**Hand-over after the visit to the rehabilitation group**

They want a home trainer for people whose hand stays weak or clenched after a stroke: a soft, air-driven glove for the right hand, size XXL, with a small pump unit. It opens and closes the hand again and again while the wearer sits at a table.

- Volume: 20,000 a year.
- Hand: 115 to 125 mm broad, knuckles spanning 88 mm. Joint to joint to tip: index 51, 38, 32 mm; middle 57, 44, 32; ring 51, 44, 32; little, knuckle to middle joint 38, then 46 to the tip; thumb 59, then 21.
- Travel, from straight: index, middle and ring 65° at the knuckle, 85° at the middle joint, 70° at the end joint. Thumb 65° and 45°. Little finger 150° in all.
- Help at each driven joint: 0.15 N m, both ways, over the whole travel.
- No joint may be forced past straight.
- One stroke within 4 s.
- Two 20-minute sessions a day for two years.
- The wearer or a helper can leave any single digit out of the exercise.
- At a stop or a power failure the hand must be let go.
- No more than 250 g on the hand, and nothing electrical there.
- A helper must get it onto a hand that will not open by itself.
- Pump unit within 150 x 150 x 70 mm with its fittings, up to 1 m from the hand, and quiet enough to talk over.
- Supply: 12 V adapter with a 5.5 x 2.5 plug, 13 W at most. Protection IP21.

The maker builds home therapy aids. It has its own sewing and assembly floors, and the usual regional suppliers for moulded, pressed, cast, machined and printed parts, rubber, foam, textiles, electronics and pneumatic fittings.

**Design reasoning**

## Thirteen places to push

Index, middle and ring fingers each need help at three joints, the thumb at two. I give the little finger two drives: one at its knuckle, one at its middle joint, with the end joint splinted. That makes 13. Opening matters most, because a clenched hand resists it. At 0.15 N m and a lever of 24 mm, each drive must pull with 6.3 N.

One long bending tube per digit would need fewer pieces, but it spends much of its stroke over bones that cannot bend. I put a separate bellows section at each of the 13 places, on the back of the hand, where it leaves the palm free.

For the return stroke, an elastic would have to pull those 6.3 N on the straight finger and more in the fist, just where closing is weakest. Suction in the same bellows takes nothing from closing, so one chain works both ways.

## A bellows that fits between its neighbours

The chain stands 15 mm over the cloth, and the wearer's joint lies 9 mm below the cloth's outer face. The crests are 21 mm across, about 22 when closed, and the roots 12. With a 0.7 mm wall the effective diameter is (22 + 12) / 2 - 0.7 = 16.3 mm, or 209 mm².

- Opening at -60 kPa: (12.5 N - 4.5 N of fold spring) x 24 mm = 0.19 N m.
- Closing from straight at 100 kPa: (20.9 N + 2 N) x 16 mm = 0.37 N m. Here the lever ends at the middle of the cloth, which bears the thrust.

A crest 3 mm smaller has 172 mm² and opens with only (10.3 - 4.5) x 24 = 0.14 N m. A much larger one runs out of room, since the closest chains start 27.5 mm apart.

Each section has eight folds. With crests of R1 and roots of R0.3 they are solid at 8 x 2.6 = 20.8 mm, while the shortest section must close to 28 mm. Soft PVC of 90 Shore A is blown in the arch that the section has in the fist, then heat-set straight at the middle of its stroke, so the folds work half each way. The crests lie toward the inside of the bend. This gives both sides of a fold nearly the same length of wall, and it closes evenly. The price is five moulds and a setting step; a straight mould is simpler and stays the fallback.

## Stopping at straight

Suction would carry on and bend a joint backward. Each bellows end therefore sits on a spigot with two crossed blades reaching into the folds. The blades from both ends meet when the joint is straight: 19 + 9 = 28 mm at a finger's knuckle. Air passes between them. They narrow to 5.5 mm at the tip, inside root bores of 10.6 mm, so that a bent section can curve round them.

## Holding 27.5 N on soft cloth

At the relief valve's 110 kPa a section pushes with 0.11 x 209 = 23 N, and at straight its folds add up to 4.5 N. Neoprene alone would stretch, so the finger strips and back panel have a woven back with its warp lengthwise.

Moulded PP saddles carry the spigots. Link saddles sit between two sections; an inlet and a tip saddle end each chain. The end saddles take the thrust one-sided, on a post 12 x 3.5 mm. Alone it would see 27.5 x 12.5 / (12 x 3.5² / 6) = 14 MPa, and a web running out to toe and heel shares that.

Two studs per saddle pass through the cloth and are staked into a PA6 plate, which survives the heat that melts PP. Felt covers the plates, except the thumb's inlet plate, which has the cover under it. The little finger's last plate is a splint, stamped from 1 mm aluminium, 32 x 13 mm. It lies from 12 to 44 mm past the middle joint and so bridges the end joint. The countersunk stud holes leave 8 mm of its width, so at 0.19 N m it sees up to 190 / (8 x 1² / 6) = 143 MPa, three quarters of its yield strength (fatigue at the holes has yet to be worked out), and bends by about 5°; PA6 so thin would give way. In closing, the saddle's heel presses on it 7 mm from its tip end, so the 0.37 N m put only 370 / 32 x 7 = 81 N mm into it. Each bellows neck slips over a barb and is held by a stamped aluminium ring, crimped until it squeezes the 0.7 mm wall to 0.55.

## One hose, five hand valves

Five hoses with a solenoid for each digit would allow programmed finger patterns. But five more coils of 1.5 W add 7.5 W to a 12.5 W load, and the limit is 13. One hose feeds a flat ABS distributor on the back of the hand, and each digit has a small bought stopcock in its branch. It is a three-way one: when it shuts a digit off from the hose, it opens it to the room through a 1 mm vent. A plain one would keep the digit's air until someone turned it.

The branches are silicone, 5 x 3 mm. The hose is 6 x 4, and silicone of about 3 MPa would fold flat near 2 x 3 / 0.75 x (1/5)³ = 0.064 MPa, too close to the working 0.06. So the hose is polyurethane of 85 Shore A, 1.3 m long. A sewn keeper at the wrist takes tugs before they reach the barb.

## Cloth that opens for a clenched hand

The cuff is sewn on the thumb's side only and closes with hook tape, so the hand is laid in rather than pushed through. Fingertips go into pockets that run on round the end joint, which lets suction lift the finger. Two straps across the palm hold the back panel down. Flat pieces are cut on steel-rule dies; pockets, covers and thumb pad are stretched hot over a form.

## The pump stays on the table

The pump weighs 190 g, most of the hand's allowance. Two three-way solenoid valves swap its inlet and outlet between room and glove, so one 8 L/min diaphragm pump gives pressure and suction. A third valve is open without current and vents the glove at a stop or power failure.

From straight under suction to a full fist at 100 kPa the bellows grow from 436 to 870 mm in all. At 0.4 and 2 bar absolute they take in about 209 mm² x (870 x 2 - 436 x 0.4) = 330 cm³ of free air. At 133 cm³/s that is 2.5 s, though the flow drops as pressure rises.

Pump and valves sit in one pressed silicone cradle that keeps their shaking off the ABS housing, and the exhaust has a silencer. Current is 0.6 A for the pump, 0.26 for the two valves, 0.06 for the vent and 0.12 for the electronics: 1.04 A, or 12.5 W. Vents and sound holes are in the floor, a foam gasket seals the display, and the button has its own seal.

## Sew first, stake last

All sewing is done before anything stiff is on the cloth. Chains are built and leak-tested aside, then staked, and the tubes go on last. The cover's seam stays open for 20 mm over the thumb's inlet studs, to let the plate and tool in. The pump unit opens with four screws and the hose unscrews from it. A worn chain cannot be unscrewed: its stakes must be cut.

## Check against the brief

- Volume: not shown yet. Moulded, blown, stamped and die-cut pieces suit it, but the hours for 260,000 bellows and 520,000 crimped rings a year have to be worked out.
- Hand: met in its lengths, which the model's joints repeat within 1 mm, and in the 88 mm over the knuckles; the fit at 115 to 125 mm breadth is to be tested.
- Travel: met. Index, middle and ring 72°, 95° and 80°; thumb 72° and 50°; little finger 95° + 80° = 175°. Its two outer joints are not driven separately; with the end joint splinted, the middle one makes all 80°.
- Opening help: 0.19 N m at straight, where the folds resist most. From the full fist it is to be tested, since suction draws the arched bellows in toward the joint and shortens the lever.
- Closing help: missed near the full fist. It starts at 0.37 N m and falls as the section stretches and bows, at the fingers' middle and end joints to an estimated 0.04. A woven tie from each section's middle root down to its strip must keep the folds from bowing away. Its length, its hold on the strip and its room between closed folds have to be worked out; a trial has to show 0.15 N m in the fist within the 4 s, and whether the ties chafe the folds. The model that follows doesn't have the ties, and they must be in it before release.
- Not past straight: not certain yet. Where a section drives one joint, the stops meet just at straight; each millimetre that moulding or cloth gives, 24 mm over the joint, lets it 2.4° past. The blades must be longer by that give, once measured. On the little finger the stops limit only the sum of the two outer joints. The splint in its pocket holds the end joint straight, or one outer joint could be pulled backward while the other stays bent; how far the end joint can still bend in the soft pocket is to be tested. The price is that the end joint gets no exercise. Under suction the stops' blades can rub the roots of a bent section; if they do, they must be slimmed.
- Stroke within 4 s: to be tested. The movement should take two to three seconds, but full pressure in the fist about five. If 0.15 N m there needs all of it, a pump with more flow must be found within the 13 W.
- Life: to be tested. At 10 s a cycle it is about 175,000 cycles; bellows, end saddles and the splint need the trial. In the fist the middle and ring fingers' chains come within about 20 mm of each other, axis to axis, so their folds, 21 mm across, can rub; the chains must be set further apart before release.
- Leaving a digit out: met, as a quarter turn of its hand valve shuts any digit off and vents it.
- Letting go: met with each hand valve fully open or fully shut. Open digits empty through the pump unit's vent, and a shut valve opens its digit to the room: the largest holds 209 mm² x 200 mm = 42 cm³, which leaves by the 1 mm vent within a second. Missed for a valve left about half-way, which closes both ways and keeps the digit's air until someone turns it. It needs a stopcock with a spring that allows no such position.
- Mass on the hand: to be weighed; the estimate is 220 g. Nothing electrical is there.
- Putting on: to be tested with patients.
- Pump unit: met, about 135 x 130 x 62 mm over hose nut, feet and button. The hose spans the 1 m.
- Noise: to be tested.
- Supply: met for the 5.5 x 2.5 socket, open for the 13 W. Rated currents give 12.5 W, but the 1.1 A allowed on the board would be 13.2. The draw has to be measured at full pressure, and the valves' holding current cut if it is over.
- IP21: to be tested.

design.py (build123d, millimetres) builds the pieces and their assembly, and ends with product, the parts list, where each made piece names the folder of its shop programs. Its other words: bodies: what moves as one, the first standing still; joins: how the copies of a body hold; joints: a tree, each at 0 in the pose drawn; holds_by: the pair that keeps a setting, or hand, or load; stops: copies that meet at the end of a range; cables: drawn only; order: each copy with the way it comes from, and how far; show: about six seconds of the product at work; stands: false if it is held, hung or bolted down; slings: cloth or cord fast to two bodies; in_place: wound, tied or threaded where it sits; yearly: how many are made in a year; spec: the ratings, loads, sizes and flows of such a product; drives: what moves each axis; tools: tool points with their payload. Part 1 of 3:

FILE: design.py
"""Soft pneumatic rehabilitation glove, right hand, size XXL, closed to a fist with the palm up, and its pump unit.
X runs along the forearm toward the elbow, Y toward the thumb, Z out of the palm."""
import functools
import math
from bisect import bisect
from collections import namedtuple
from itertools import accumulate

from build123d import *


# Bellows sections, blown in soft PVC, 90 Shore A (20 MPa)
CREST_D, ROOT_D, NECK_D = 21, 12, 13.5
CLOSED_CREST_D = 22  # a fold deepens as it closes: on the straight digit its crest has grown to about this
CREST_R, FOLD_ROOT_R = 1, 0.3  # the rounds of a crest and a root, tight so that the stops meet well before the folds are solid
NECK_L, SKIN, RIM_POINT = 3, 0.7, 118  # the point of the cutter that trims a neck leaves a lead-in
FOLDS = 8
KNUCKLE = (7, (2, 5, 8, 10, 13, 14, 12, 8))
MIDDLE = (9, (-12, 1, 14, 21, 24, 22, 17, 8))
END = (9, (2, 12, 16, 17, 15, 11, 6, 1))
THUMB_KNUCKLE = (8, (-11, 4, 16, 22, 21, 14, 6, 0))
THUMB_END = (7.7, (-1, 1, 4, 7, 10, 12, 11, 6))
REST = 0.5  # free of stress, a section is straight and has made this part of its stroke: suction closes its folds from there, and pressure opens them
SHORT, LONG = 17, 23  # from the last fold of a section to the first of the next
SUCTION, PRESSURE, RELIEF_PRESSURE = 0.06, 0.1, 0.11  # MPa
FOLD_SPRING = (2, 4.5)  # N: the folds' push at straight, as set, and at most with the rest of their arch's memory

# Saddles. A neck, sized as it is heat-set, is pushed with its open ring over the barb of a spigot up to the sleeve, and the ring is crimped behind the barb
SPIGOT_D, SPIGOT_BORE, LEAD_IN = NECK_D - 2 * SKIN + 0.1, 9.4, 0.5
SPIGOT_BARB_D, SPIGOT_NOSE = SPIGOT_D + 0.4, 2
RING_D, RING_BORE, RING_W, RING_GAP = 15.6, SPIGOT_D + 1.1, 1, 0.5  # as crimped: it squeezes the neck by a fifth
RING_OPEN = SPIGOT_BARB_D + 2 * SKIN + 0.5  # its bore before that clears the neck on the barb by 0.5
SLEEVE_D, CAP_L, END_WALL = 13, 6.5, 1.6  # an inlet and a tip stand so far out of the folds
# Each spigot carries a stop, two crossed blades inside the folds, which the air passes. The two stops of a section meet when its joint is straight
STOP_L, STOP_T = 9, (1.2, 1.8)  # the short one's length; thickness at tip and root
THUMB_STOP_L = 13  # the thumb's joints lie further from the ends of their sections; its stops, too, meet over them
STOP_TIP, STOP_SHANK, STOP_W, STOP_ROOT = 5.5, 8.5, 10, 11.5  # width at the tip, which the roots of a bent section pass, under the first closed root, at the spigot's nose and in its wall
STAND = 15  # from the chain's axis to the cloth
WEB_T, JAW_ROOM = 3, 3  # a ring stops on the edge of the web, which leaves this much room round it for the crimping jaws
FOOT_W, FOOT_T, FOOT_R = 16, 1.5, 2
INLET_FOOT, TIP_FOOT = (6, 14, 3), (9, 13, -1)  # toe under the folds, heel away from them, and the middle of the studs
POST_W, POST_TOE_H = 12, 2.5  # an inlet and a tip bear the whole thrust on a post, whose toe runs along the foot, so high over the cloth
NOTCH_R = (0.4, 1.5)  # the rounds in their web, under neck and ring
# Two studs under each foot pass through holes in the sewn cloth, and are staked flush into a backing plate, which sinks into the foam; felt covers it
STUD_D, STUD_PITCH, STUD_HOLE, STUD_HEAD = 2.8, 7, 3, (5, 0.7)
PLATE_D, PLATE_T, FELT_D, FELT_T = 15, 1, 17, 1
SPLINT, SPLINT_X = (32, 13), 5  # the little finger's last plate is a splint that keeps its end joint straight; its middle lies so far from the studs' toward the tip
BARB_L, BARB_D, BARB_SHANK, BARB_BORE = 6, 3.6, 3.2, 1.8  # for 5 x 3 tube
BARB_DROP = 3.1  # an inlet's barb lies so far under the axis, between two blades of the stop
DRAFT = 1

# Cloth: 2 mm neoprene, faced with knit. Strips and back panel are cut from sheet with a woven back, and take the thrust without stretching
CLOTH = 2
NARROW, WIDE = 22, 28
LAP = SHORT
POCKET_DEPTH, POCKET_R, POCKET_RISE = {END: 16, THUMB_END: 22}, 9.5, {END: 26, THUMB_END: 25}  # a pocket runs on round the digit's end joint, and rises this far off its tip
BAND_W, BAND_DEPTH = 12, 20  # round the first phalanx
BAND_AT = {MIDDLE: 2, END: -10}  # this far into a finger's second section

# Digits: the place of the first fold, on the back panel or beside the cover, and the fan in plan; the sections and the links between them;
# the width of each length of strip, and how far it lies toward the thumb; how far strip and pocket run on past the last fold
Digit = namedtuple("Digit", "at fan sections links widths shift tip nose")
DIGITS = {
    "index": Digit((-17, 15), -6, (KNUCKLE, MIDDLE, END), (SHORT, SHORT), (NARROW, WIDE, WIDE), (0, -3, -3), 16, 10),
    "middle": Digit((-8, -12.5), -1, (KNUCKLE, MIDDLE, END), (LONG, LONG), (NARROW,) * 3, (0, 0, 0), 16, 10),
    "ring": Digit((-4, -39), 2, (KNUCKLE, MIDDLE, END), (SHORT, LONG), (NARROW,) * 3, (0, 0, 0), 16, 10),
    "little": Digit((-5, -70), 5, (MIDDLE, END), (SHORT,), (NARROW,) * 2, (2, -1), 24, 24),
    "thumb": Digit((37, 84), -43, (THUMB_KNUCKLE, THUMB_END), (SHORT,), (NARROW, WIDE), (0, 3), 15, 12),
}
FINGERS = ("index", "middle", "ring", "little")
# The glove has no pins: its hinges are the wearer's joints, under the bends of a strip. The knuckles span 88, on a hand 115 to 125 broad.
# Like the skin, a strip runs round the outside of the fist, and folds over the joints of the open hand; suction then draws the pocket onto the fingertip, and the bones bear the pull
BONE = 9  # a joint lies so far under the outer face of its strip
KNUCKLE_LEAD, THUMB_LEAD = INLET_FOOT[1] + 2, 40  # the strip begins this far before the first fold; the thumb's is sewn along the side of the cover
BEND_R = {KNUCKLE: 20, MIDDLE: 11, END: 20, THUMB_END: 26, THUMB_KNUCKLE: 8}

# Back panel: arched about X, with a flat under each inlet saddle, and turned up round the edge of the hand. It begins behind the knuckles, and laps inside the back cover
COVER_X, COVER_LAP = 18, 12
BACK_RUN, BACK_R = ((-76, 49), (-82, 35.6), (-54, 31.8), (-25, 32.4), (46, 40.2)), (3, 20, 20)
BACK_OUTLINE = ((COVER_X + COVER_LAP, -38), (COVER_X + COVER_LAP, 47), (-26, 47), (-26, 4), (-14, -26), (-14, -86), (9, -86), (9, -74), (14, -58))
BACK_CORNER = 4
# Two straps, from that edge and from the web strap, close on the palm with hook tape and hold the panel on the hand
STRAP_X, STRAP_Z, STRAP_UNDER_PAD, STRAP_LAP, STRAP_HOOK = -2, 59, 56, 10, (-45, -10)

# Hand cover and cuff: x, y0, y1, z0, z1; its halves meet at COVER_MID, and are sewn on the thumb's side only, so that the cuff opens.
# Over the studs of the thumb's inlet saddle that seam is left open for 20, between two bar tacks: backing plate and staking tool pass through it
COVER_MID, COVER_FULL = 46, (2.8, 6)
SECTIONS = 24  # of a lofted piece of cloth
COVER = ((COVER_X, -64, 78, 29, 56), (32, -49, 65, 29, 57), (44, -43, 54, 29, 61), (56, -40, 44, 29, 69), (70, -41, 39, 29, 71), (86, -40, 31, 29, 71))
COVER_BLEND = 26  # behind the lap, the back cover loses the panel's arch over this length

# Thumb pad, the wide end of the web strap, over the ball of the thumb: two lobes (x, y0, y1, height) that meet in a zigzag seam
PAD_AT, PAD_TILT, PAD_NOSE = (0, 55, 58.6), (0, -3, 14), 7
FOLD_R = 1.5
OUTER_LOBE = ((-20, -8, 11, 12), (-10, -11, 18, 16), (10, -9, 21, 19), (30, -12, 18, 18), (42, -15, 12, 15), (50, -16, 5, 12))
INNER_LOBE = ((-12, -18, -3, 10), (10, -23, 3, 16), (28, -25, 0, 17), (50, -28, -5, 13))

# Wrist wrap: its run round the wrist (y, z of the corners, radii), and its outline in plan
WRAP_RUN, WRAP_R = ((-41.8, 40), (-41.8, 72.5), (22, 73.5), (62, 55)), (22, 70)
WRAP_OUTLINE = ((58, -48), (53, -28), (49, -7), (53, 16), (59, 34), (65, 50), (73, 55), (83, 48), (92, 35), (98, 12), (97, -11), (90, -30), (80, -48))
BINDING_W, BINDING_T = 5, 1  # as far as it laps on each face
HOOK_OUTLINE, HOOK_T = ((63, 6), (87, 6), (80, 34), (66, 34)), 1.5
WEB_X, WEB_W, WEB_Y, WEB_TOP, WEB_R = 1, 20, (24, 37.7), 63, 3  # lapped on the back panel and inside the pad
PAD_HOOK_OUTLINE, PAD_HOOK_HEM = ((28, 38.7), (50, 41.3), (48, 47), (28, 58)), 65  # its first edge is turned up to this height
KEEPER_X, KEEPER_W, KEEPER_L, KEEPER_R = 70, 13, 32, 3.7  # folded tight round the hose and sewn to the wrap: it takes the pull
KEEPER_Y, KEEPER_STITCH = WRAP_RUN[0][0] - CLOTH, (9, 20)
THREAD_D, ZIGZAG_W, ZIGZAG_STITCHES = 0.6, 5, 24
ZIGZAG = ((-2, -5), (12, -3), (27, -6), (45, -10))  # the seam between the lobes, in plan
PAD_HEM, PAD_HEM_STITCHES = ((48, -26), (48, 3)), 16  # along the open end of the pad
TOP_STITCH, TOP_STITCHES = ((56, 2), (93, 3)), 12  # holds the hook patch
EDGE_STITCH, EDGE_PITCH, BINDING_STITCH = (-0.15, 1.8), 2, 3.5  # a pocket's seam swings between these distances from the edge; the binding's runs at the last

# Air on the glove
TUBE_D, TUBE_BORE, TUBE_L = 5, 3, 13
HOSE_D, HOSE_BORE = 6, 4
HOSE_BARB = 4 / 3  # a barb for the hose is so much larger than one for the tube
TIE_W, TIE_T, TIE_HEAD, TIE_BORE = 2.5, 1, (4.5, 3.5), HOSE_D - 0.4  # a cable tie clamps the hose behind its barb
VALVE_D, VALVE_H, VALVE_HALF, PLUG_D, HANDLE = 9, 8, 5.5, 5.6, (13, 3.5, 5)
VALVE_VENT = 1  # a digit that is shut off from the hose is open to the room through this bore
BOX_AT, BOX_L, BOX_W, BOX_H, BOX_R, BOX_WALL = (30, -25, 21.5), 28, 70, 16, 5, 1.6
CHEEK, CHEEK_W, CHEEK_T, CHEEK_LEAN, CAP_T, CAP_LIP = 21, 7, 2, 15, 2, 3
DIRECTOR_H, DIRECTOR_W, DIRECTOR_FLANK = 0.4, 0.6, 30  # the energy director, a ridge on the distributor's rim that starts the cap's ultrasonic weld
CAP_X = BOX_L + DIRECTOR_H  # the ridge is drawn as moulded, with the cap standing on it; the weld sinks the cap onto the whole rim
OUTLET_GAP = (-17, BOX_W / 2 - CHEEK_W)  # toward the hand, the cheeks leave only this much open
SPOUT, SPOUT_BORE = 1.12, 1.5  # the distributor's barbs are so much thicker than the others
OUTLETS, CAP_OUTLETS, INLET = {"index": 23, "middle": 10, "ring": -1, "little": -12}, {"thumb": 13}, KEEPER_Y - KEEPER_R - BOX_AT[1]  # across the distributor
# The run of a tube: how far its first and last corner lie past the barbs, and the corners between them. No bend is under three diameters' radius.
# A finger's valve lies on the straight between the two corners
BRANCHES = {"index": [(6, 6)], "middle": [(3, 3)], "ring": [(3.3, 3.5)], "little": [(7.6, 8.6)], "thumb": [(12, 20), [(86, 38, BOX_AT[2])]]}
# The hose is 1.3 m long; its spare length lies coiled on the table
LOOP_AT, LOOP_D, LOOPS, LOOP_PITCH = (195, -94), 84, 4, 7
HOSE_LEADS, HOSE_LANDS = (60, 20), 150

# Pump unit. Its own frame has the origin under the middle of the housing, and the connectors toward -Y
UNIT_AT = (225, 100)
UNIT_L, UNIT_W, UNIT_H, UNIT_R, UNIT_EDGE = 135, 115, 57, 14, 5
WALL, ROOT_R, PARTING = 2.2, 0.6, 38
LIP_T, LIP_H, LIP_PLAY = 1, 2, 0.2  # the base's tongue locates the lid
LID_GATE_W, GATE_RELIEF = 14, 0.8  # at the back, outside the tongue, the base's shoulder is relieved so deep for the vestige of the lid's gate
TOWER_D, TOWER_BORE, TOWER_TOP, TOWER_RIB = 9.5, 6.5, 45, 1.5  # the screws go up through these into the lid
RUBBER_FOOT, FEET = (10, 3), (76, 90)
VENT_AT, VENT, VENT_PITCH, VENTS = (36, 21), (18, 2), 4.5, 7  # under the motor
Screw = namedtuple("Screw", "d length head_d head_h pilot clear boss")
SCREW, SMALL_SCREW = Screw(2.9, 9.5, 5.5, 2.4, 2.3, 3.2, 6), Screw(2.2, 6.5, 4.2, 1.8, 1.75, 2.4, 4.6)

# Controls and connectors
WINDOW, WINDOW_Y, BEZEL, BEZEL_SLOPE = (64, 49), 12, 4, 30
LCD, LCD_HOLES, LCD_GLASS, LCD_SOCKET_X = (85, 50), (79, 44), (69, 50, 4), -36  # 2.8 inch module
LCD_PLAY, GASKET, GASKET_W, GASKET_T = 1, (66, 50), 3, 1.5  # closed-cell foam seals the glass to the bezel, and is squeezed by a third
ROCKER_X, JACK_X, BUTTON_Y = -30, 0, -40
ROCKER_RIM, ROCKER_CUT, ROCKER_DEPTH, ROCKER_TILT = (21, 15, 2), (19.2, 13), 12.5, 10  # rocker switch 21 x 15
ROCKER_TABS, ROCKER_TAB = (0, 7), (0.8, 4.8, 7.5)
M12, M12_HEAD, M12_NUT, PANEL_HOLE = 12, 14, 14, 12.2  # M12 x 1, for the DC socket and the button
JACK_L, JACK_HEAD, JACK_MOUTH, JACK_DEEP, JACK_PIN = 14, 2, 6.3, 10, 2.45  # for a 5.5 x 2.5 barrel plug
JACK_TAGS, JACK_TAG = (0, 4), (2.2, 0.4, 4.5)
BUTTON_D, BUTTON_HEAD, BUTTON_THREAD, BUTTON_DEPTH, BUTTON_TRAVEL = 9, 1.5, 12, 18, 1.5
BUTTON_TABS, BUTTON_TAB = (-2.5, 2.5), (2.2, 0.5, 5)
PORT_D, PORT_IN, PORT_HEX, PORT_COLLAR, PORT_OUT = 10, 10, 14, 3, 6  # M10 x 1
HOSE_NUT = (14, 12)

# Pump and solenoid valves, in one rubber cradle
MOTOR_D, MOTOR_L, CRANKCASE_L, CRANKCASE_W = 36, 46, 26, 38
MOTOR_TABS, MOTOR_TAB = (-9, 9), (3, 0.5, 2.8)
CRADLE_X, CRADLE_L, CRADLE_T, POCKET_T = 4, 20, 3, 2.5
SQUEEZE = 0.97  # the cradle's openings, as a part of what they grip
PUMP_AT = (-10, 23, WALL + CRADLE_T + MOTOR_D / 2)
FENCE_L, FENCE_W, FENCE_H, BUFFER = 12, 44, 27, (2, 30, 20)  # in a fall the crankcase stops on a foam buffer in a fence of ribs, or the other way on the cradle
VENT_VALVE_D, VENT_VALVE_L = 10, 15
COIL_L, HEAD_L, COIL_W, COIL_H = 22, 8, 15, 13
COIL_PIN_Z, COIL_PIN_L = 4.5, 2
NOZZLE_Z = (COIL_H + POCKET_T) / 2  # outlet above the pump's axis, inlet below
SOLENOID_Y = PUMP_AT[1] - CRANKCASE_W / 2 - TUBE_L - COIL_W / 2
EAR_Z, EAR_L, EAR_SQUEEZE, EAR_SEAT = 9.5, 5, 0.5, 9.6  # an ear lies on a cross of ribs, round a boss that the screw clamps its washer on
EAR_SCREWS = (PUMP_AT[1] + MOTOR_D / 2 + 8, SOLENOID_Y - COIL_W / 2 - 8)
EAR_TOP = EAR_Z + CRADLE_T - EAR_SQUEEZE
WASHER_D, WASHER_T = 9, 0.8  # ISO 7093 M3
MANIFOLD_PITCH, MANIFOLD_ARM = 15, 3.5  # the vent valve lies this far beside the inlet valve
MANIFOLD_X, MANIFOLD_Z = PUMP_AT[0] + HEAD_L / 2 + COIL_L + TUBE_L + MANIFOLD_ARM, PUMP_AT[2] - NOZZLE_Z
PORT_X, PANEL_Z = MANIFOLD_X, MANIFOLD_Z - 0.2  # the air port is in line with the manifold; the connectors lean with the wall's draft
RELIEF, SILENCER = (10, 12), (8, 12)
FILL_RUN, SENSOR_RUN, PORT_RUN = [(16, 16), [(-36, -48, 31), (10, -48, 31), (27, -32, 43), (58, -32, 43)]], [(17, 23)], [(4, 4)]

# Board, and the places of its sockets (x, y, poles along Y). Only 12 V leads have two poles; the button's has a third, empty one as its key
BOARD_AT, BOARD_L, BOARD_W, BOARD_T, BOARD_HOLES = (-45, 0, 7.5), 36, 72, 1.6, (29, 65)
SOCKETS = {"supply": (1, -27, 2), "button": (-7, -27, 3), "outlet valve": (-5, SOLENOID_Y, 2), "inlet valve": (7, SOLENOID_Y, 2),
           "pump": (7, -2, 2), "vent valve": (0, -4, 2), "display": (-11, WINDOW_Y, 4)}
XH_PITCH, XH_W, XH_H, XH_END, XH_OFF = 2.5, 5.75, 7, 2.45, 0.53  # JST XH
XH_WALL, XH_FLOOR, XH_MATED, XH_PIN, XH_HOLE = 0.8, 2, 9.8, (0.64, 3.4), 1
SENSOR_AT, SENSOR, SENSOR_PORT_D, SENSOR_TUBE_BORE = (-9, -3), (7, 7, 3.5), 3, 2.5  # XGZP6859D
BUZZER_AT, SOUND_AT, SOUND_HOLE, SOUND_R = (-7.5, 24.5), (-45, 20), 2.5, 4  # the sound leaves by the floor, so that the top is shut against drips
WIRE_D, WIRE_R = 1.2, 4.5  # AWG 24


def xyz(place):
    return [round(v, 2) for v in place.position]


def way(place, direction):
    """A direction of that place, in the product's frame."""
    return [round(v, 4) for v in (place * Pos(direction)).position - place.position]


def xz(place):
    return Vector(place.position.X, place.position.Z)


# ---------------------------------------------------------------- the chains
# Along a chain X points to the fingertip and Z away from the finger.

def roots(section):
    """The frames before, between and after the folds of a section."""
    pitch, turns = section
    return list(accumulate(turns, lambda f, turn: f * Pos(pitch / 2, 0, 0) * Rot(0, turn, 0) * Pos(pitch / 2, 0, 0), initial=Pos()))


def bend(section):
    """How far the digit is bent under a section."""
    return sum(section[1])


def seat(frame, depth=0):
    """The face of the cloth under the end of a section, or a place so far under it."""
    return frame * Pos(0, 0, -STAND - depth)


def seats(section, depth=0):
    return seat(Pos(), depth), seat(roots(section)[-1], depth)


def crossing(first, last):
    """Where the X axes of two frames meet."""
    span = first.inverse() * last
    run_x, _, run_z = way(span, (1, 0, 0))
    return first * Pos(span.position.X - span.position.Z * run_x / run_z, 0, 0)


def straight(section):
    """The length of a section's folds on the straight digit."""
    ends = seats(section, BONE)
    return round(sum((crossing(*ends).position - end.position).length for end in ends), 1)


def free(section):
    """The length of a section's folds as they are heat-set."""
    return round(straight(section) + REST * (FOLDS * section[0] - straight(section)))


def moulded(section):
    """Turns a section as it lies in the mould, with its chord along X."""
    end = roots(section)[-1].position
    return Rot(0, math.degrees(math.atan2(end.Z, end.X)), 0)


def on_back(y):
    """The middle of the back panel at y, with Z into the hand."""
    (y0, z0), (y1, z1) = next((a, b) for a, b in zip(BACK_RUN[1:], BACK_RUN[2:]) if y < b[0] or b == BACK_RUN[-1])
    slope = (z1 - z0) / (y1 - y0)
    return Pos(0, y, z0 + slope * (y - y0)) * Rot(math.degrees(math.atan(slope)), 0, 0)


@functools.cache
def chain(name):
    """The frames at the start and the end of each section of a digit."""
    d, spans = DIGITS[name], []
    if name == "thumb":
        start = Pos(*d.at, COVER_MID) * Rot(90, 180 + d.fan, 0)
    else:
        start = Pos(d.at[0], 0, 0) * on_back(d.at[1]) * Rot(0, 0, d.fan) * Rot(0, 180, 0) * Pos(0, 0, STAND + 1.5 * CLOTH)
    for section, link in zip(d.sections, (*d.links, 0)):
        spans.append((start, start * roots(section)[-1]))
        start = spans[-1][1] * Pos(link, 0, 0)
    return spans


def anchor(name, k):
    """The inner face of the cloth between the studs of a digit's saddle k; 0 is the inlet, on the hand, and the last is the tip."""
    if k == len(chain(name)):
        return seat(chain(name)[-1][1], CLOTH) * Pos(TIP_FOOT[2], 0, 0)
    layers = 2 if k == 0 and name in FINGERS else 1
    return seat(chain(name)[k][0], layers * CLOTH) * Pos(-LAP / 2 if k else -INLET_FOOT[2], 0, 0)


def crest(pitch, turn):
    """The frame of a fold's crest, from the root before it. It lies toward the inside of the bend, so that the fold is shallow outside
    and deep inside, with the same length of wall on both: straightened, it closes evenly."""
    tilt = math.radians(turn / 2)
    inward = pitch / 2 * math.sin(tilt) * CREST_D / (CREST_D - ROOT_D * math.cos(tilt))
    return Pos(pitch / 2, 0, 0) * Rot(0, turn / 2, 0) * Pos(0, 0, -inward)


def flank(pitch, root_d):
    """The slope of a flank that rises from a root or neck of that diameter."""
    rise = (CREST_D - root_d) / 2 - CREST_R - FOLD_ROOT_R
    return math.atan2(rise, pitch / 2) + math.asin((CREST_R + FOLD_ROOT_R) / math.hypot(rise, pitch / 2))


def skin(section, wall=0):
    """The faces of a section from neck to neck, outside or so far in, and their two rims. Straight flanks join the rounds of crests and roots."""
    pitch, turns = section
    frames = [moulded(section) * f for f in roots(section)]
    diameters = [NECK_D, *[ROOT_D] * (FOLDS - 1), NECK_D]
    slopes = [flank(pitch, d) for d in diameters]
    crest_r, root_r, neck = CREST_R - wall, FOLD_ROOT_R + wall, NECK_D / 2 - wall
    crest_at = CREST_D / 2 - CREST_R
    rounds = []
    for k, (frame, d, slope) in enumerate(zip(frames, diameters, slopes)):
        first, last = -slope * (k > 0), slope * (k < FOLDS)
        rounds.append((frame, [(root_r * math.sin(a), 0, d / 2 - wall + root_r * (1 - math.cos(a))) for a in (first, (first + last) / 2, last)]))
        if k < FOLDS:
            rounds.append((frame * crest(pitch, turns[k]), [(crest_r * math.sin(a), 0, crest_at + crest_r * math.cos(a)) for a in (-slope, 0, slopes[k + 1])]))
    rim = NECK_L - wall / math.tan(math.radians(RIM_POINT / 2))
    necks = [(frames[0], (-rim, 0, neck)), (frames[-1], (rim, 0, neck))]
    faces = [at * Face.revolve(Edge.make_three_point_arc(*arc), 360, Axis.X) for at, arc in rounds]
    faces += [at * Face.revolve(Edge.make_line((0, 0, neck), end), 360, Axis.X) for at, end in necks]
    faces += [Face.make_surface_from_curves(hoop(a, p[-1]), hoop(b, q[0])) for (a, p), (b, q) in zip(rounds, rounds[1:])]
    return faces, [hoop(*end) for end in necks]


def hoop(frame, point):
    """The circle about a frame's X through a point above it."""
    return frame * Edge.make_circle(point[2], Plane((point[0], 0, 0), (0, 0, 1), (1, 0, 0)))


def bellows(section):
    (outer, rims), (inner, bores) = skin(section), skin(section, SKIN)
    with BuildPart() as part:
        add(Solid(Shell(outer + inner + [Face.make_surface_from_curves(rim, bore) for rim, bore in zip(rims, bores)])))
    return part.part


def make_knuckle_bellows():
    return bellows(KNUCKLE)


def make_middle_bellows():
    return bellows(MIDDLE)


def make_end_bellows():
    return bellows(END)


def make_thumb_knuckle_bellows():
    return bellows(THUMB_KNUCKLE)


def make_thumb_end_bellows():
    return bellows(THUMB_END)


def turned(profile):
    """A solid of revolution about X through the corners (x, diameter)."""
    with BuildPart() as part:
        with BuildSketch():
            Polygon(*[(x, d / 2) for x, d in profile], align=None)
        revolve(axis=Axis.X)
    return part.part


def taper(length):
    """What a diameter loses by its draft."""
    return 2 * length * math.tan(math.radians(DRAFT))


def spigot(x=0, side=1):
    """Outline of the barbed spigot that a neck is slipped over, from its tip to the rim of its shoulder; the folds end at x."""
    profile = [(-SPIGOT_NOSE, SPIGOT_D - 2 * LEAD_IN), (0, SPIGOT_BARB_D), (0, SPIGOT_D), (NECK_L, SPIGOT_D), (NECK_L, SLEEVE_D)]
    return [(x + side * along, d) for along, d in profile]


def barb(x):
    """Outline of a barb for 5 x 3 tube, from its root at x to its tip."""
    return [(x, BARB_SHANK), (x + BARB_L / 2, BARB_SHANK), (x + BARB_L / 2, BARB_D), (x + BARB_L, TUBE_BORE)]


def ring_stop(x=0, side=1):
    """The edge of a web, from the sleeve down: it reaches under the neck to the ring."""
    under, stop = -(NECK_D + RING_D) / 4, RING_GAP + RING_W
    return [(x + side * along, z) for along, z in ((NECK_L, 1 - SLEEVE_D / 2), (NECK_L, under), (stop, under), (stop, -RING_D / 2 - JAW_ROOM))]


def make_neck_ring():
    with BuildPart() as part:
        with BuildSketch(Plane.YZ):
            Circle(RING_D / 2)
            Circle(RING_BORE / 2, mode=Mode.SUBTRACT)
        extrude(amount=RING_W)
    return part.part


def stop(length, floor):
    """Two crossed blades with round edges. They stand in a spigot's bore from x = floor, and reach that length into the folds."""
    thin, thick = STOP_T
    with BuildPart() as part:
        for turn in (-45, 45):
            for x, width in ((-length, STOP_TIP - 2 * LEAD_IN), (2 * LEAD_IN - length, STOP_TIP), (-SPIGOT_NOSE - 2 * LEAD_IN, STOP_SHANK), (-SPIGOT_NOSE, STOP_W), (floor, STOP_ROOT)):
                with BuildSketch(Plane.YZ.offset(x)):
                    SlotOverall(width, thin + (thick - thin) * (x + length) / (floor + length), rotation=turn)
            loft(ruled=True)
    return part.part


def stud(grip, staked):
    """A stud from the sole down through that grip: with its flush head, or as moulded, with the head's volume in its length."""
    head_d, head_h = STUD_HEAD
    length = grip + head_h * ((head_d ** 2 + head_d * STUD_D + STUD_D ** 2) / (3 * STUD_D ** 2) - 1)
    end = [(grip - head_h, STUD_D), (grip, head_d), (grip, 0)] if staked else [(length - LEAD_IN / 2, STUD_D), (length, STUD_D - LEAD_IN), (length, 0)]
    return Rot(0, 90, 0) * turned([(-FOOT_T / 2, 0), (-FOOT_T / 2, STUD_D), *end])


def saddle(sleeve, stops, web, sole, foot, layers, staked, rounds=()):
    """A sleeve with its stops, on a web. The foot lies on the sole, and its studs pass through so many layers of cloth."""
    toe, heel, middle = foot
    with BuildPart() as part:
        with BuildSketch(Plane(sole) * Rot(90, 0, 0)):
            with Locations((-toe, 0)):
                Rectangle(toe + heel, FOOT_T, align=Align.MIN)
        extrude(amount=FOOT_W / 2, both=True, taper=DRAFT / 2)
        fillet(part.edges().group_by(SortBy.LENGTH)[0], FOOT_R)
        with BuildSketch(Plane.XZ) as side:
            Polygon(*web, align=None)
            for corner, radius in zip(ring_stop()[1::2], rounds):
                fillet(side.vertices().sort_by_distance(corner)[0], radius)
        extrude(amount=WEB_T / 2, both=True)
        for feature in (turned(sleeve), *stops):
            add(feature)
        with Locations(sole * Pos(middle, 0, 0)), GridLocations(STUD_PITCH, 0, 2, 1):
            add(stud(layers * CLOTH, staked))
    return part.part


def long_stop():
    """The stop that a finger's link saddle has toward the fingertip."""
    return straight(MIDDLE) - STOP_L


def link_saddle(length, back_stop, front_stop, staked):
    """Joins two sections; it stands on the lap of two lengths of strip."""
    sleeve = [*spigot(), *spigot(length, -1)[::-1], (length + SPIGOT_NOSE, SPIGOT_BORE), (length / 2, SPIGOT_BORE - taper(length / 2)), (-SPIGOT_NOSE, SPIGOT_BORE)]
    stops = [stop(back_stop, length / 2), Pos(length, 0, 0) * Rot(0, 0, 180) * stop(front_stop, length / 2)]
    foot = CLOTH + FOOT_T / 2 - STAND
    web = [*ring_stop(), (NECK_L, foot), (length - NECK_L, foot), *ring_stop(length, -1)[::-1]]
    return saddle(sleeve, stops, web, seat(Pos(), -CLOTH), (-1, length - 1, length - LAP / 2), 2, staked)


def make_short_saddle(staked=True):
    return link_saddle(SHORT, STOP_L, long_stop(), staked)


def make_long_saddle(staked=True):
    return link_saddle(LONG, STOP_L, long_stop(), staked)


def make_thumb_link_saddle(staked=True):
    return link_saddle(SHORT, THUMB_STOP_L, straight(THUMB_END) - THUMB_STOP_L, staked)


def end_saddle(stop_length, foot, layers, staked):
    """Ends a chain; its web runs out to toe and heel as a gusset. Its sleeve is short, so all its length stands on a post across the web."""
    floor, back, sole = CAP_L - END_WALL, CAP_L - LEAD_IN, FOOT_T / 2 - STAND
    sleeve = [*spigot(), (back, SLEEVE_D), (CAP_L, SLEEVE_D - 2 * LEAD_IN), (CAP_L + taper(SLEEVE_D) / 2, 0), (floor, 0), (floor, SPIGOT_BORE - taper(floor)), (-SPIGOT_NOSE, SPIGOT_BORE)]
    web = [*ring_stop(), (1 - foot[0], sole), (foot[1] - 1, sole), (CAP_L, 1 - SLEEVE_D / 2)]
    with BuildPart() as part:
        with BuildSketch(Plane.XZ):
            with Locations((CAP_L, sole)):
                Rectangle(CAP_L - NECK_L, -sole, align=(Align.MAX, Align.MIN))
                Rectangle(CAP_L + foot[0] - FOOT_R, POST_TOE_H - FOOT_T / 2, align=(Align.MAX, Align.MIN))
        extrude(amount=POST_W / 2, both=True, taper=DRAFT)
        add(along_x(SPIGOT_D - END_WALL, CAP_L), mode=Mode.SUBTRACT)
        add(saddle(sleeve, [stop(stop_length, floor + LEAD_IN)], web, seat(Pos()), foot, layers, staked, NOTCH_R))
    return part.part


def inlet_saddle(stop_length, layers, staked):
    passage = turned([(-END_WALL, 0), (-END_WALL, BARB_BORE + taper(BARB_L)), (BARB_L, BARB_BORE), (BARB_L, 0)])
    with BuildPart() as part:
        add(end_saddle(stop_length, INLET_FOOT, layers, staked))
        with Locations((CAP_L, 0, -BARB_DROP)):
            add(nozzle())
            add(passage, mode=Mode.SUBTRACT)
    return part.part


def make_inlet_saddle(staked=True):
    return inlet_saddle(straight(KNUCKLE) - STOP_L, 2, staked)


def make_thumb_saddle(staked=True):
    return inlet_saddle(straight(THUMB_KNUCKLE) - THUMB_STOP_L, 1, staked)


def make_tip_saddle(staked=True):
    return end_saddle(straight(END) - long_stop(), TIP_FOOT, 1, staked)


def make_thumb_tip_saddle(staked=True):
    return end_saddle(THUMB_STOP_L, TIP_FOOT, 1, staked)


def backing(plan):
    """A plate of that outline, which two studs are staked into."""
    head_d, head_h = STUD_HEAD
    with BuildPart() as part:
        extrude(plan, amount=PLATE_T)
        fillet(part.faces().sort_by(Axis.Z)[-1].edges(), PLATE_T / 2)
        with GridLocations(STUD_PITCH, 0, 2, 1):
            Cylinder(STUD_HOLE / 2, PLATE_T, align=UP, mode=Mode.SUBTRACT)
            Cone(head_d / 2, STUD_D / 2, head_h, align=UP, mode=Mode.SUBTRACT)
    return part.part


def make_backing_plate():
    with BuildSketch() as plan:
        Circle(PLATE_D / 2)
    return backing(plan.sketch)


def splint_plan(margin=0):
    with BuildSketch() as plan:
        with Locations((SPLINT_X, 0)):
            SlotOverall(*[side + margin for side in SPLINT])
    return plan.sketch


def make_splint():
    return backing(splint_plan())


def make_splint_felt():
    with BuildPart() as part:
        extrude(splint_plan(FELT_D - PLATE_D), amount=FELT_T)
    return part.part


def make_felt_pad():
    with BuildPart() as part:
        Cylinder(FELT_D / 2, FELT_T, align=UP)
    return part.part


def stud_holes(*places):
    return [at * Pos(side * STUD_PITCH / 2, 0, -CLOTH) * Solid.make_cylinder(STUD_HOLE / 2, 4 * CLOTH) for at in places for side in (-1, 1)]


# ---------------------------------------------------------------- cloth on the digits

def run(corners, radii):
    """A line through the corners, each rounded to its radius."""
    with BuildLine() as line:
        FilletPolyline(*corners, radius=radii)
    return line.wire()


def ribbon(line, width, round_end=False):
    """Cloth along a line in XZ."""
    with BuildPart() as part:
        with BuildSketch(Plane.XZ):
            trace(line, line_width=CLOTH)
        extrude(amount=width / 2, both=True)
        if round_end:
            end = line @ 1
            fillet(part.faces().sort_by_distance((end.X, 0, end.Y))[0].edges().sort_by(SortBy.LENGTH)[:2], width / 2 - 1)
    return part.part


def draped(plane, line, plan, reach=150):
    """The faces of cloth that runs along a line in that plane, as far as they lie over the outline plan."""
    prism = Solid.extrude(plan, plan.normal_at() * reach)
    sheets = [Face.extrude(edge, plane.z_dir * 2 * reach) for edge in (plane.offset(-reach) * line).edges()]
    return [face for sheet in sheets if (inside := sheet & prism) for face in inside.faces()]


def strip_line(name, k):
    """The middle of the length of strip under section k of a digit. It begins under the length before it, and ends on top of the next."""
    d = DIGITS[name]
    section, tip = d.sections[k], k == len(d.links)
    lead = LAP if k else THUMB_LEAD if name == "thumb" else KNUCKLE_LEAD
    first, last = seats(section, CLOTH / 2)
    last *= Pos(0, 0, 0 if tip else CLOTH)
    if section == THUMB_KNUCKLE:  # the strip cuts across under the high arch
        corners = [first * Pos(INLET_FOOT[0] + NECK_L, 0, 0), last * Pos(-NECK_L, 0, 0)]
    else:
        corners = [crossing(first, last)]
    return run([xz(at) for at in (first * Pos(-lead, 0, 0), *corners, last * Pos(d.tip if tip else d.links[k], 0, 0))], BEND_R[section])


def strip_at(name, k):
    return chain(name)[k][0] * Pos(0, DIGITS[name].shift[k], 0)


def strip(name, k):
    d = DIGITS[name]
    with BuildPart() as part:
        add(ribbon(strip_line(name, k), d.widths[k], round_end=k == len(d.links)))
        add(stud_holes(*[strip_at(name, k).inverse() * anchor(name, k + end) for end in (0, 1)]), mode=Mode.SUBTRACT)
    return part.part


def make_knuckle_strip():
    return strip("ring", 0)


def make_long_knuckle_strip():
    return strip("middle", 0)


def make_little_knuckle_strip():
    with BuildPart() as part:
        add(strip("little", 0))
        fillet(part.edges().filter_by(Axis.Z).group_by(Axis.X)[0], NARROW / 4)
    return part.part


def make_thumb_knuckle_strip():
    return strip("thumb", 0)


def make_short_middle_strip():
    return strip("index", 1)


def make_long_middle_strip():
    return strip("middle", 1)


def make_narrow_tip_strip():
    return strip("middle", 2)


def make_wide_tip_strip():
    return strip("index", 2)


def make_little_tip_strip():
    return strip("little", 1)


def make_thumb_tip_strip():
    return strip("thumb", 1)


def pocket_frame(section):
    """On the inside of a digit's last length of strip, where its bend ends; X points to the tip and Z into the digit."""
    first, last = seats(section, CLOTH / 2)
    return crossing(last, first) * Pos(BEND_R[section] * math.tan(math.radians(bend(section) / 2)), 0, -CLOTH / 2) * Rot(180, 0, 0)


def finger(name, wall=0, past=0):
    """The end of a digit in its pocket, or wall further in: the tip lies on XY, and from the origin back it bends up with the strip."""
    d = DIGITS[name]
    section = d.sections[-1]
    r, nose = d.widths[-1] / 2 - wall, (pocket_frame(section).inverse() * seats(section)[1]).position.X + d.nose - wall
    with BuildPart() as part:
        with BuildSketch() as plan:
            Rectangle(nose, 2 * r, align=(Align.MIN, Align.CENTER))
            fillet(plan.vertices().group_by(Axis.X)[-1], POCKET_R + 0.5 - wall)
        extrude(amount=POCKET_DEPTH[section] - wall)
        fillet(part.faces().sort_by(Axis.Z)[-1].edges().sort_by(Axis.X)[1:], POCKET_R - wall)
        revolve(part.faces().sort_by(Axis.X)[0], Axis((0, 0, BEND_R[section] - CLOTH / 2), (0, 1, 0)), bend(section))
        extrude(part.faces().filter_by(Plane.YZ.rotated((0, bend(section), 0)))[0], 2 * POCKET_RISE[section])
        split(bisect_by=Plane.XY.offset(POCKET_RISE[section] + past), keep=Keep.BOTTOM)
    return part.part


def pocket(name):
    """Takes the finger's end; its rim is sewn along both edges of the strip."""
    with BuildPart() as part:
        add(finger(name))
        add(finger(name, CLOTH, 1), mode=Mode.SUBTRACT)
        fillet(part.edges().filter_by(Axis.X).group_by(Axis.Z)[0].sort_by(Axis.Y)[1:3], CLOTH / 2)
    return part.part


def make_narrow_pocket():
    return pocket("middle")


def make_wide_pocket():
    return pocket("index")


def make_little_pocket():
    return pocket("little")


def make_thumb_pocket():
    return pocket("thumb")


def loop_run(width, depth):
    """The middle of a U of cloth that stands on its two ends."""
    r = (width - CLOTH) / 2
    spring = depth - width / 2
    with BuildLine() as line:
        Line((-r, 0), (-r, spring))
        ThreePointArc((-r, spring), (0, spring + r), (r, spring))
        Line((r, spring), (r, 0))
    return line.wire()


def make_finger_band():
    return ribbon(loop_run(NARROW, BAND_DEPTH), BAND_W)


# ---------------------------------------------------------------- cloth on the hand

def outline(x, y0, y1, high, n, arch):
    """Half a section across X at x, from y0 to y1 on XY, and so high. n: 2 is an ellipse, 4 is full; arch: the part of that height that it has at x, y."""
    y, half = (y0 + y1) / 2, (y1 - y0) / 2
    turns = [k * math.pi / 400 for k in range(401)]
    fine = [Vector(x, y + half * math.copysign(abs(math.cos(t)) ** (2 / n), math.cos(t)), high * round(math.sin(t), 9) ** (2 / n)) for t in turns]
    fine = [Vector(x, p.Y, p.Z * arch(x, p.Y)) for p in fine] if arch else fine
    length = [0, *accumulate((b - a).length for a, b in zip(fine, fine[1:]))]
    spots = [(bisect(length, s := length[-1] * k / 16) - 1, s) for k in range(1, 16)]
    points = [fine[0], *(fine[i] + (fine[i + 1] - fine[i]) * ((s - length[i]) / (length[i + 1] - length[i])) for i, s in spots), fine[-1]]
    ends = [Vector(0, 0, math.copysign(length[-1] / 16, sign * high)) for sign in (1, -1)]
    return Wire([Edge.make_spline(points, ends, parameters=list(range(17)), scale=False), Edge.make_line(fine[-1], fine[0])])


def even(rows, count):
    """Rows at even steps, on curves that pass through the given ones and never overshoot them."""
    steps = [math.hypot(b[0] - a[0], max(abs(v - u) for u, v in zip(a[1:], b[1:]))) for a, b in zip(rows, rows[1:])]
    rates = [[(v - u) / h for u, v in zip(a, b)] for a, b, h in zip(rows, rows[1:], steps)]
    slopes = [rates[0], *([2 * p * q / (p + q) if p * q > 0 else 0 for p, q in zip(a, b)] for a, b in zip(rates, rates[1:])), rates[-1]]
    out = []
    for i in range(count):
        s, k = i * sum(steps) / (count - 1), 0
        while k < len(steps) - 1 and s > steps[k]:
            s, k = s - steps[k], k + 1
        t, h = s / steps[k], steps[k]
        out.append([(1 + 2 * t) * (1 - t) ** 2 * a + t * (1 - t) ** 2 * h * p + t * t * (3 - 2 * t) * b + t * t * (t - 1) * h * q for a, b, p, q in zip(rows[k], rows[k + 1], slopes[k], slopes[k + 1])])
    return out


def hollow(rows, wall):
    """Rows (x, y0, y1, z) of the face that lies wall further in; z is measured from the rim."""
    fine, out = even(rows, 300), []
    for x, _, _, z in fine:
        near = [(row, math.sqrt(wall ** 2 - (row[0] - x) ** 2)) for row in fine if abs(row[0] - x) <= wall]
        y0, y1, high = max(row[1] + d for row, d in near), min(row[2] - d for row, d in near), min(abs(row[3]) - d for row, d in near)
        if y1 - y0 > 1 and high > 0.5:
            out.append((x, y0, y1, math.copysign(high, z)))
    return even(out, SECTIONS)


def run_on(rows, past):
    """The rows, carried on past both ends."""
    beyond = lambda a, b: [u + (u - v) * past / abs(a[0] - b[0]) for u, v in zip(a, b)]
    return [beyond(rows[0], rows[1]), *rows, beyond(rows[-1], rows[-2])]


def hull(rows, n, arch=None):
    """A smooth solid on XY through rows (x, y0, y1, z)."""
    return Solid.make_loft([outline(x, y0, y1, z, n, arch) for x, y0, y1, z in rows])


def back_arch(x, y):
    """Over the lap the back cover lies on the back panel."""
    share = (1 + math.cos(math.pi * min(max((x - COVER_X - COVER_LAP) / COVER_BLEND, 0), 1))) / 2
    return 1 - share + share * (COVER_MID - on_back(y).position.Z + CLOTH / 2) / (COVER_MID - COVER[0][3] - CLOTH)


def cover_hull(palm):
    """The inside of half the cover, carried on past both its ends."""
    rows = hollow([(x, y0, y1, (z1 if palm else z0) - COVER_MID) for x, y0, y1, z0, z1 in COVER], CLOTH)
    return hull(run_on(rows, 2 * CLOTH), COVER_FULL[not palm], None if palm else back_arch)


def cover(palm):
    inside = cover_hull(palm).faces().sort_by(SortBy.AREA)[-1]
    with BuildPart() as part:
        thicken(inside, CLOTH)
        split(bisect_by=Plane.YZ.offset(COVER[0][0]))
        split(bisect_by=Plane.YZ.offset(COVER[-1][0]), keep=Keep.BOTTOM)
    return part.part


def make_palm_cover():
    return cover(True)


def make_back_cover():
    return cover(False)


def lobe(rows, nose, wall=0, past=0):
    """A padded shape on XY through rows (x, y0, y1, z): domed at its first row, open at its last."""
    x, y0, y1, z = rows[0]
    middle, skew = (y0 + y1) / 2, (sum(rows[1][1:3]) - sum(rows[0][1:3])) / 2 / (rows[1][0] - x)
    steps = [(nose * math.sqrt(1 - f * f), f) for f in (0.15, 0.3, 0.5, 0.7, 0.85)]
    dome = [(x - out, *[middle - skew * out + (y - middle) * f for y in (y0, y1)], z * f) for out, f in steps]
    rows = hollow([*dome, *rows], wall)
    return hull(run_on(rows, past)[1:] if past else rows, 2.2)


@functools.cache
def pad_hull(wall=0, past=0):
    with BuildPart() as part:
        add([lobe(rows, PAD_NOSE, wall, past) for rows in (OUTER_LOBE, INNER_LOBE)])
        if wall:  # the cloth folds round under the seam
            outer, inner = part.faces().filter_by(Plane.XY, reverse=True).sort_by(SortBy.AREA)[-2:]
            fillet([edge for edge in outer.edges() if edge in inner.edges()], FOLD_R)
    return part.part


def make_thumb_pad():
    with BuildPart() as part:
        add(pad_hull())
        add(pad_hull(CLOTH, 1), mode=Mode.SUBTRACT)
    return part.part


def back_run():
    return run(BACK_RUN, BACK_R)

def make_back_panel():
    with BuildSketch() as plan:
        Polygon(*BACK_OUTLINE, align=None)
        fillet(plan.vertices().sort_by(Axis.X)[:-2], BACK_CORNER)
    with BuildPart() as part:
        add(Rot(0, 0, 90) * ribbon(back_run(), 3 * (COVER_X + COVER_LAP)))
        extrude(plan.sketch, 2 * COVER_MID, both=True, mode=Mode.INTERSECT)
        add(stud_holes(*[anchor(name, 0) for name in FINGERS]), mode=Mode.SUBTRACT)
    return part.part


def wrap_run():
    return run(WRAP_RUN, WRAP_R)


@functools.cache
def wrap_faces():
    with BuildSketch() as plan:
        with BuildLine():
            Spline(*WRAP_OUTLINE)
            Line(WRAP_OUTLINE[-1], WRAP_OUTLINE[0])
        make_face()
    return draped(Plane.YZ, wrap_run(), plan.face())


def make_wrist_wrap():
    with BuildPart() as part:
        thicken(wrap_faces(), CLOTH / 2, both=True)
    return part.part


def make_binding(count=48):
    """Tape that is folded over the free edge of the wrap."""
    inner, outer = CLOTH / 2, CLOTH / 2 + BINDING_T
    with BuildLine() as fold:
        Polyline((0, outer), (BINDING_W, outer), (BINDING_W, inner), (0, inner), (0, -inner), (BINDING_W, -inner), (BINDING_W, -outer), (0, -outer))
        ThreePointArc((0, -outer), (-outer, 0), (0, outer))
    sheet = Shell(wrap_faces())
    edge = Wire([e for e in sheet.edges() if e.bounding_box().size.Y + e.bounding_box().size.Z > 0.01])
    sections = []
    for k in range(count + 1):
        at, along = edge @ (k / count), edge % (k / count)
        normal = sheet.faces().sort_by_distance(at)[0].normal_at(at)
        inward = min((normal.cross(along) * side for side in (1, -1)), key=lambda v: sheet.distance_to(at + v))
        sections.append(Plane(at, inward, along) * fold.wire())
    with BuildPart() as part:
        add(Solid.make_loft(sections))
    return part.part


def make_hook_patch():
    with BuildSketch() as plan:
        Polygon(*HOOK_OUTLINE, align=None)
    with BuildPart() as part:
        thicken(draped(Plane.YZ, wrap_run(), plan.face()), CLOTH / 2 + HOOK_T, normal_override=(0, 0, -1))
        add(make_wrist_wrap(), mode=Mode.SUBTRACT)
    return part.part


def make_pad_hook_patch():
    """Hook tape on the loops of the palm cover; its hem is sewn inside the thumb pad."""
    (x0, y0), (x1, y1) = PAD_HOOK_OUTLINE[:2]
    outside = make_palm_cover().faces().sort_by(SortBy.AREA)[-1]
    patch, hem = [(outside & Solid.extrude(Polygon(*plan, align=None).face(), (0, 0, COVER_MID))).face()
                  for plan in (PAD_HOOK_OUTLINE, ((x0, y0), (x1, y1), (x1, y1 + HOOK_T), (x0, y0 + HOOK_T)))]
    with BuildPart() as part:
        thicken(patch, HOOK_T, normal_override=(0, 0, 1))
        add(Solid.extrude(hem, (0, 0, COVER_MID)))
        split(bisect_by=Plane.XY.offset(PAD_HOOK_HEM - COVER_MID), keep=Keep.BOTTOM)
    return part.part


def web_run():
    return run([*[(y, on_back(y).position.Z + CLOTH) for y in WEB_Y], (WEB_Y[1], WEB_TOP)], WEB_R)


def make_web_strap():
    return ribbon(web_run(), WEB_W)


def side_strap_run():
    wall = Edge.make_line(*BACK_RUN[:2])
    inward, up = (wall % 0).cross(Vector(0, 0, -CLOTH)), -(wall % 0)
    start = wall @ (STRAP_LAP / wall.length) + inward
    return run([start, start + up * ((STRAP_Z - start.Y) / up.Y), (STRAP_HOOK[1], STRAP_Z)], WEB_R)


def palm_strap_run():
    y, z = WEB_Y[1] - CLOTH, STRAP_Z + CLOTH + HOOK_T
    return run([(y, STRAP_UNDER_PAD - WEB_R - STRAP_LAP), (y, STRAP_UNDER_PAD), (STRAP_HOOK[1] + WEB_W, z), (STRAP_HOOK[0] - WEB_W / 2, z)], (WEB_R, WEB_W))


def make_side_strap():
    return ribbon(side_strap_run(), WEB_W)


def make_palm_strap():
    return ribbon(palm_strap_run(), WEB_W, round_end=True)


def make_strap_hook_patch():
    with BuildPart() as part:
        Box(STRAP_HOOK[1] - STRAP_HOOK[0], WEB_W, HOOK_T, align=(Align.MIN, Align.CENTER, Align.MIN))
    return part.part


def keeper_run():
    pinch = math.degrees(math.acos((CLOTH + 0.1) / 2 / KEEPER_R))
    with BuildLine() as line:
        down = Line((KEEPER_Y, BOX_AT[2] + KEEPER_L), (KEEPER_Y, BOX_AT[2]))
        fold = JernArc(down @ 1, down % 1, KEEPER_R, -180 - pinch)
        back = JernArc(fold @ 1, fold % 1, KEEPER_R, pinch)
        Line(back @ 1, ((back @ 1).X, (down @ 0).Y))
    return line.wire()


def make_hose_keeper():
    return ribbon(keeper_run(), KEEPER_W)


def onto(cloth, spots):
    """The places on top of the cloth at the spots (x, y)."""
    return [Pos(max((p for p, _ in cloth.find_intersection_points(Axis((x, y, 0), (0, 0, 1)))), key=lambda p: p.Z)) for x, y, *_ in spots]


def stitched(spots, drops=()):
    """Thread that lies on cloth, from spot to spot, whose Z points out of it; drops are those from which it also runs down the edge, and over how many layers."""
    points = [(at * Pos(0, 0, THREAD_D / 4)).position for at in spots]
    legs = [*zip(points, points[1:]), *[(points[k], (spots[k] * Pos(0, 0, -layers * CLOTH)).position) for k, layers in drops]]
    with BuildPart() as part:
        add([Solid.make_cylinder(THREAD_D / 2, (b - a).length, Plane(a, z_dir=b - a)) for a, b in legs] + [Pos(p) * Solid.make_sphere(0.6 * THREAD_D) for p in points])
    return part.part


def swinging(course, count, sides):
    """Stitches along a course in XY, by turns so far to its right."""
    return [course @ (k / count) + (course % (k / count)).cross(Vector(0, 0, sides[k % 2])) for k in range(count + 1)]


def zigzag(cloth, course, count, width):
    return stitched(onto(cloth, swinging(Edge.make_spline([Vector(p) for p in course]), count, (-width / 2, width / 2))))


def make_zigzag_seam():
    return zigzag(pad_hull(), ZIGZAG, ZIGZAG_STITCHES, ZIGZAG_W)


def make_pad_hem():
    return zigzag(pad_hull(), PAD_HEM, PAD_HEM_STITCHES, CLOTH)


def make_top_stitch():
    """The thread dips into the cloth between two stitches."""
    course = Edge.make_line(*TOP_STITCH)
    spots = onto(make_wrist_wrap(), [course @ ((k + along) / TOP_STITCHES) for k in range(TOP_STITCHES) for along in (0, 0.5, 0.75)])
    return stitched([at * Pos(0, 0, -1.2 * THREAD_D * (k % 3 == 2)) for k, at in enumerate(spots[:-1])])


def make_binding_stitch(count=40):
    return stitched(onto(make_binding(), swinging(Edge.make_spline([Vector(p) for p in WRAP_OUTLINE]), count, (BINDING_STITCH,) * 2)[2:-2]))


def make_keeper_stitch():
    """Four bars on XY, through both legs of the keeper."""
    across, along = KEEPER_STITCH
    return stitched([Pos(side * (-1) ** k * across / 2, -k * along / 3) for k in range(4) for side in (-1, 1)])


def overlock(line, edge, start, double=0):
    """Stitches over the edge of a length of strip; edge is their course on the flat cloth, from that far along its line, and for the length double they take in a second layer."""
    flat, spots = swinging(edge, round(edge.length / EDGE_PITCH), EDGE_STITCH), []
    for across, along, _ in flat:
        t = min(1, (start + along) / line.length)
        (x, z, _), (run_x, run_z, _) = line @ t, line % t
        spots.append(Plane((x, across, z), (run_x, 0, run_z), (-run_z, 0, run_x)).location * Pos(0, 0, CLOTH / 2))
    return stitched(spots, [(k, 1 + (round(at.Y) < double)) for k, at in enumerate(flat)][::2])


def pocket_seam(name):
    """Along both edges and round the end of a digit's last length of strip; it takes in the rim of the pocket."""
    d, start = DIGITS[name], LAP + EDGE_PITCH
    line = strip_line(name, len(d.links))
    length = line.length - start + CLOTH / 2
    return overlock(line, loop_run(d.widths[-1] + CLOTH, length), start, length - d.tip + d.nose)


def make_narrow_pocket_seam():
    return pocket_seam("middle")


def make_wide_pocket_seam():
    return pocket_seam("index")


def make_little_pocket_seam():
    return pocket_seam("little")


def make_thumb_seam():
    return pocket_seam("thumb")


def make_thumb_edging():
    line = strip_line("thumb", 0)
    return overlock(line, Edge.make_line((NARROW / 2, line.length - THUMB_LEAD), (NARROW / 2, 0)), THUMB_LEAD)


def make_thumb_hem():
    """Round the mouth of the thumb's pocket."""
    rims = [Wire(finger("thumb", past=-back).faces().sort_by(Axis.Z)[-1].edges().sort_by(Axis.X)[1:]) for back in EDGE_STITCH]
    count = round(rims[0].length / EDGE_PITCH)
    return stitched([Pos(rims[k % 2] @ (k / count)) for k in range(2, count - 1)])


# ---------------------------------------------------------------- air on the glove

def nozzle(size=1):
    """A barb along X, from its root."""
    return turned([(0, 0), *[(x, d * size) for x, d in barb(0)], (BARB_L, 0)])


def along_x(d, length, at=(0, 0, 0)):
    return Solid.make_cylinder(d / 2, length, Plane(at, z_dir=(1, 0, 0)))


def make_valve_body():
    with BuildPart() as part:
        Cylinder(VALVE_D / 2, VALVE_H)
        Cylinder(TUBE_D / 2 + 0.3, 2 * VALVE_HALF, rotation=(0, 90, 0))
        with PolarLocations(VALVE_HALF, 2):
            add(nozzle())
        Cylinder(PLUG_D / 2, VALVE_H, mode=Mode.SUBTRACT)
        add(Rot(0, 0, -90) * along_x(VALVE_VENT, VALVE_D), mode=Mode.SUBTRACT)
        Cylinder(BARB_BORE / 2, 2 * (VALVE_HALF + BARB_L), rotation=(0, 90, 0), mode=Mode.SUBTRACT)
    return part.part


def make_valve_plug():
    """Open with the handle along the tube; turned across it, the plug joins the digit's side to the vent."""
    with BuildPart() as part:
        Cylinder(PLUG_D / 2, VALVE_H)
        with Locations((0, 0, VALVE_H / 2 + 0.5), (0, 0, -VALVE_H / 2 - 0.5)):
            Cylinder(VALVE_D / 2 - 0.5, 1)
        with BuildSketch(Plane.XY.offset(VALVE_H / 2 + 1)):
            SlotOverall(*HANDLE[:2])
        extrude(amount=HANDLE[2] - 1)
        Cylinder(BARB_BORE / 2, PLUG_D + 1, rotation=(0, 90, 0), mode=Mode.SUBTRACT)
        add(Rot(0, 0, 90) * along_x(VALVE_VENT, PLUG_D), mode=Mode.SUBTRACT)
    return part.part


def box_section(inset=0):
    with BuildSketch() as section:
        RectangleRounded(BOX_W - 2 * inset, BOX_H - 2 * inset, BOX_R - inset)
    return section.sketch


def spout(size=SPOUT, bore=SPOUT_BORE):
    """A barb along X, from its root, and its passage through the wall behind it."""
    passage = turned([(-CAP_T, 0), (-CAP_T, bore + taper(BARB_L + CAP_T) / 2), (BARB_L, bore), (BARB_L, 0)])
    return (nozzle(size), Mode.ADD), (passage, Mode.SUBTRACT)


def make_distributor():
    """A flat chamber on the back of the hand; the outlets to the fingers stand between two cheeks."""
    floor = CHEEK + BOX_WALL
    with BuildPart() as part:
        for length in (-CHEEK, BOX_L - CHEEK):
            extrude(Plane.YZ.offset(CHEEK) * box_section(), amount=length, taper=DRAFT)
        extrude(Plane.YZ.offset(CHEEK) * box_section(CHEEK_T), amount=-CHEEK, taper=-DRAFT, mode=Mode.SUBTRACT)
        with BuildSketch(Plane.YZ.offset(CHEEK)):
            near, far = OUTLET_GAP
            Polygon((-far, -BOX_H), (far, -BOX_H), (far, BOX_H), (near, BOX_H), (near, 0), (-far, 0), align=None)
        extrude(amount=-CHEEK, taper=-DRAFT, mode=Mode.SUBTRACT)
        split(bisect_by=Plane.YZ.shift_origin((0, 0, BOX_H / 2)).rotated((0, -CHEEK_LEAN, 0)))
        extrude(Plane.YZ.offset(BOX_L) * box_section(BOX_WALL), amount=floor - BOX_L, taper=DRAFT, mode=Mode.SUBTRACT)
        fillet(part.edges().filter_by_position(Axis.X, floor - 0.01, floor + 0.01), BOX_WALL / 2)
        extrude(Plane.YZ.offset(BOX_L) * box_section((BOX_WALL - DIRECTOR_W) / 2), amount=DIRECTOR_H, taper=DIRECTOR_FLANK)
        extrude(Plane.YZ.offset(BOX_L) * box_section((BOX_WALL + DIRECTOR_W) / 2), amount=DIRECTOR_H, taper=-DIRECTOR_FLANK, mode=Mode.SUBTRACT)
        for y in OUTLETS.values():
            for shape, mode in spout():
                add(Pos(CHEEK, y, 0) * Rot(0, 0, 180) * shape, mode=mode)
    return part.part


def make_distributor_cap():
    """Welded ultrasonically onto the distributor's rim; it has the inlet and the outlet to the thumb."""
    with BuildPart() as part:
        extrude(Plane.YZ * box_section(taper(BOX_L - CHEEK) / 2), amount=CAP_T)
        fillet(part.faces().sort_by(Axis.X)[-1].edges(), CAP_T - 0.5)
        extrude(Plane.YZ * box_section(BOX_WALL + 0.05), amount=-CAP_LIP, taper=DRAFT)
        extrude(Plane.YZ * box_section(2 * BOX_WALL), amount=-CAP_LIP, taper=-DRAFT, mode=Mode.SUBTRACT)
        for y, steps in ((INLET, spout(HOSE_BARB, HOSE_BORE / 2)), *[(y, spout()) for y in CAP_OUTLETS.values()]):
            for shape, mode in steps:
                add(Pos(CAP_T, y, 0) * shape, mode=mode)
    return part.part


def inlet(name):
    """The root of a digit's inlet barb; X points out of it."""
    return chain(name)[0][0] * Rot(0, 0, 180) * Pos(CAP_L, 0, -BARB_DROP)
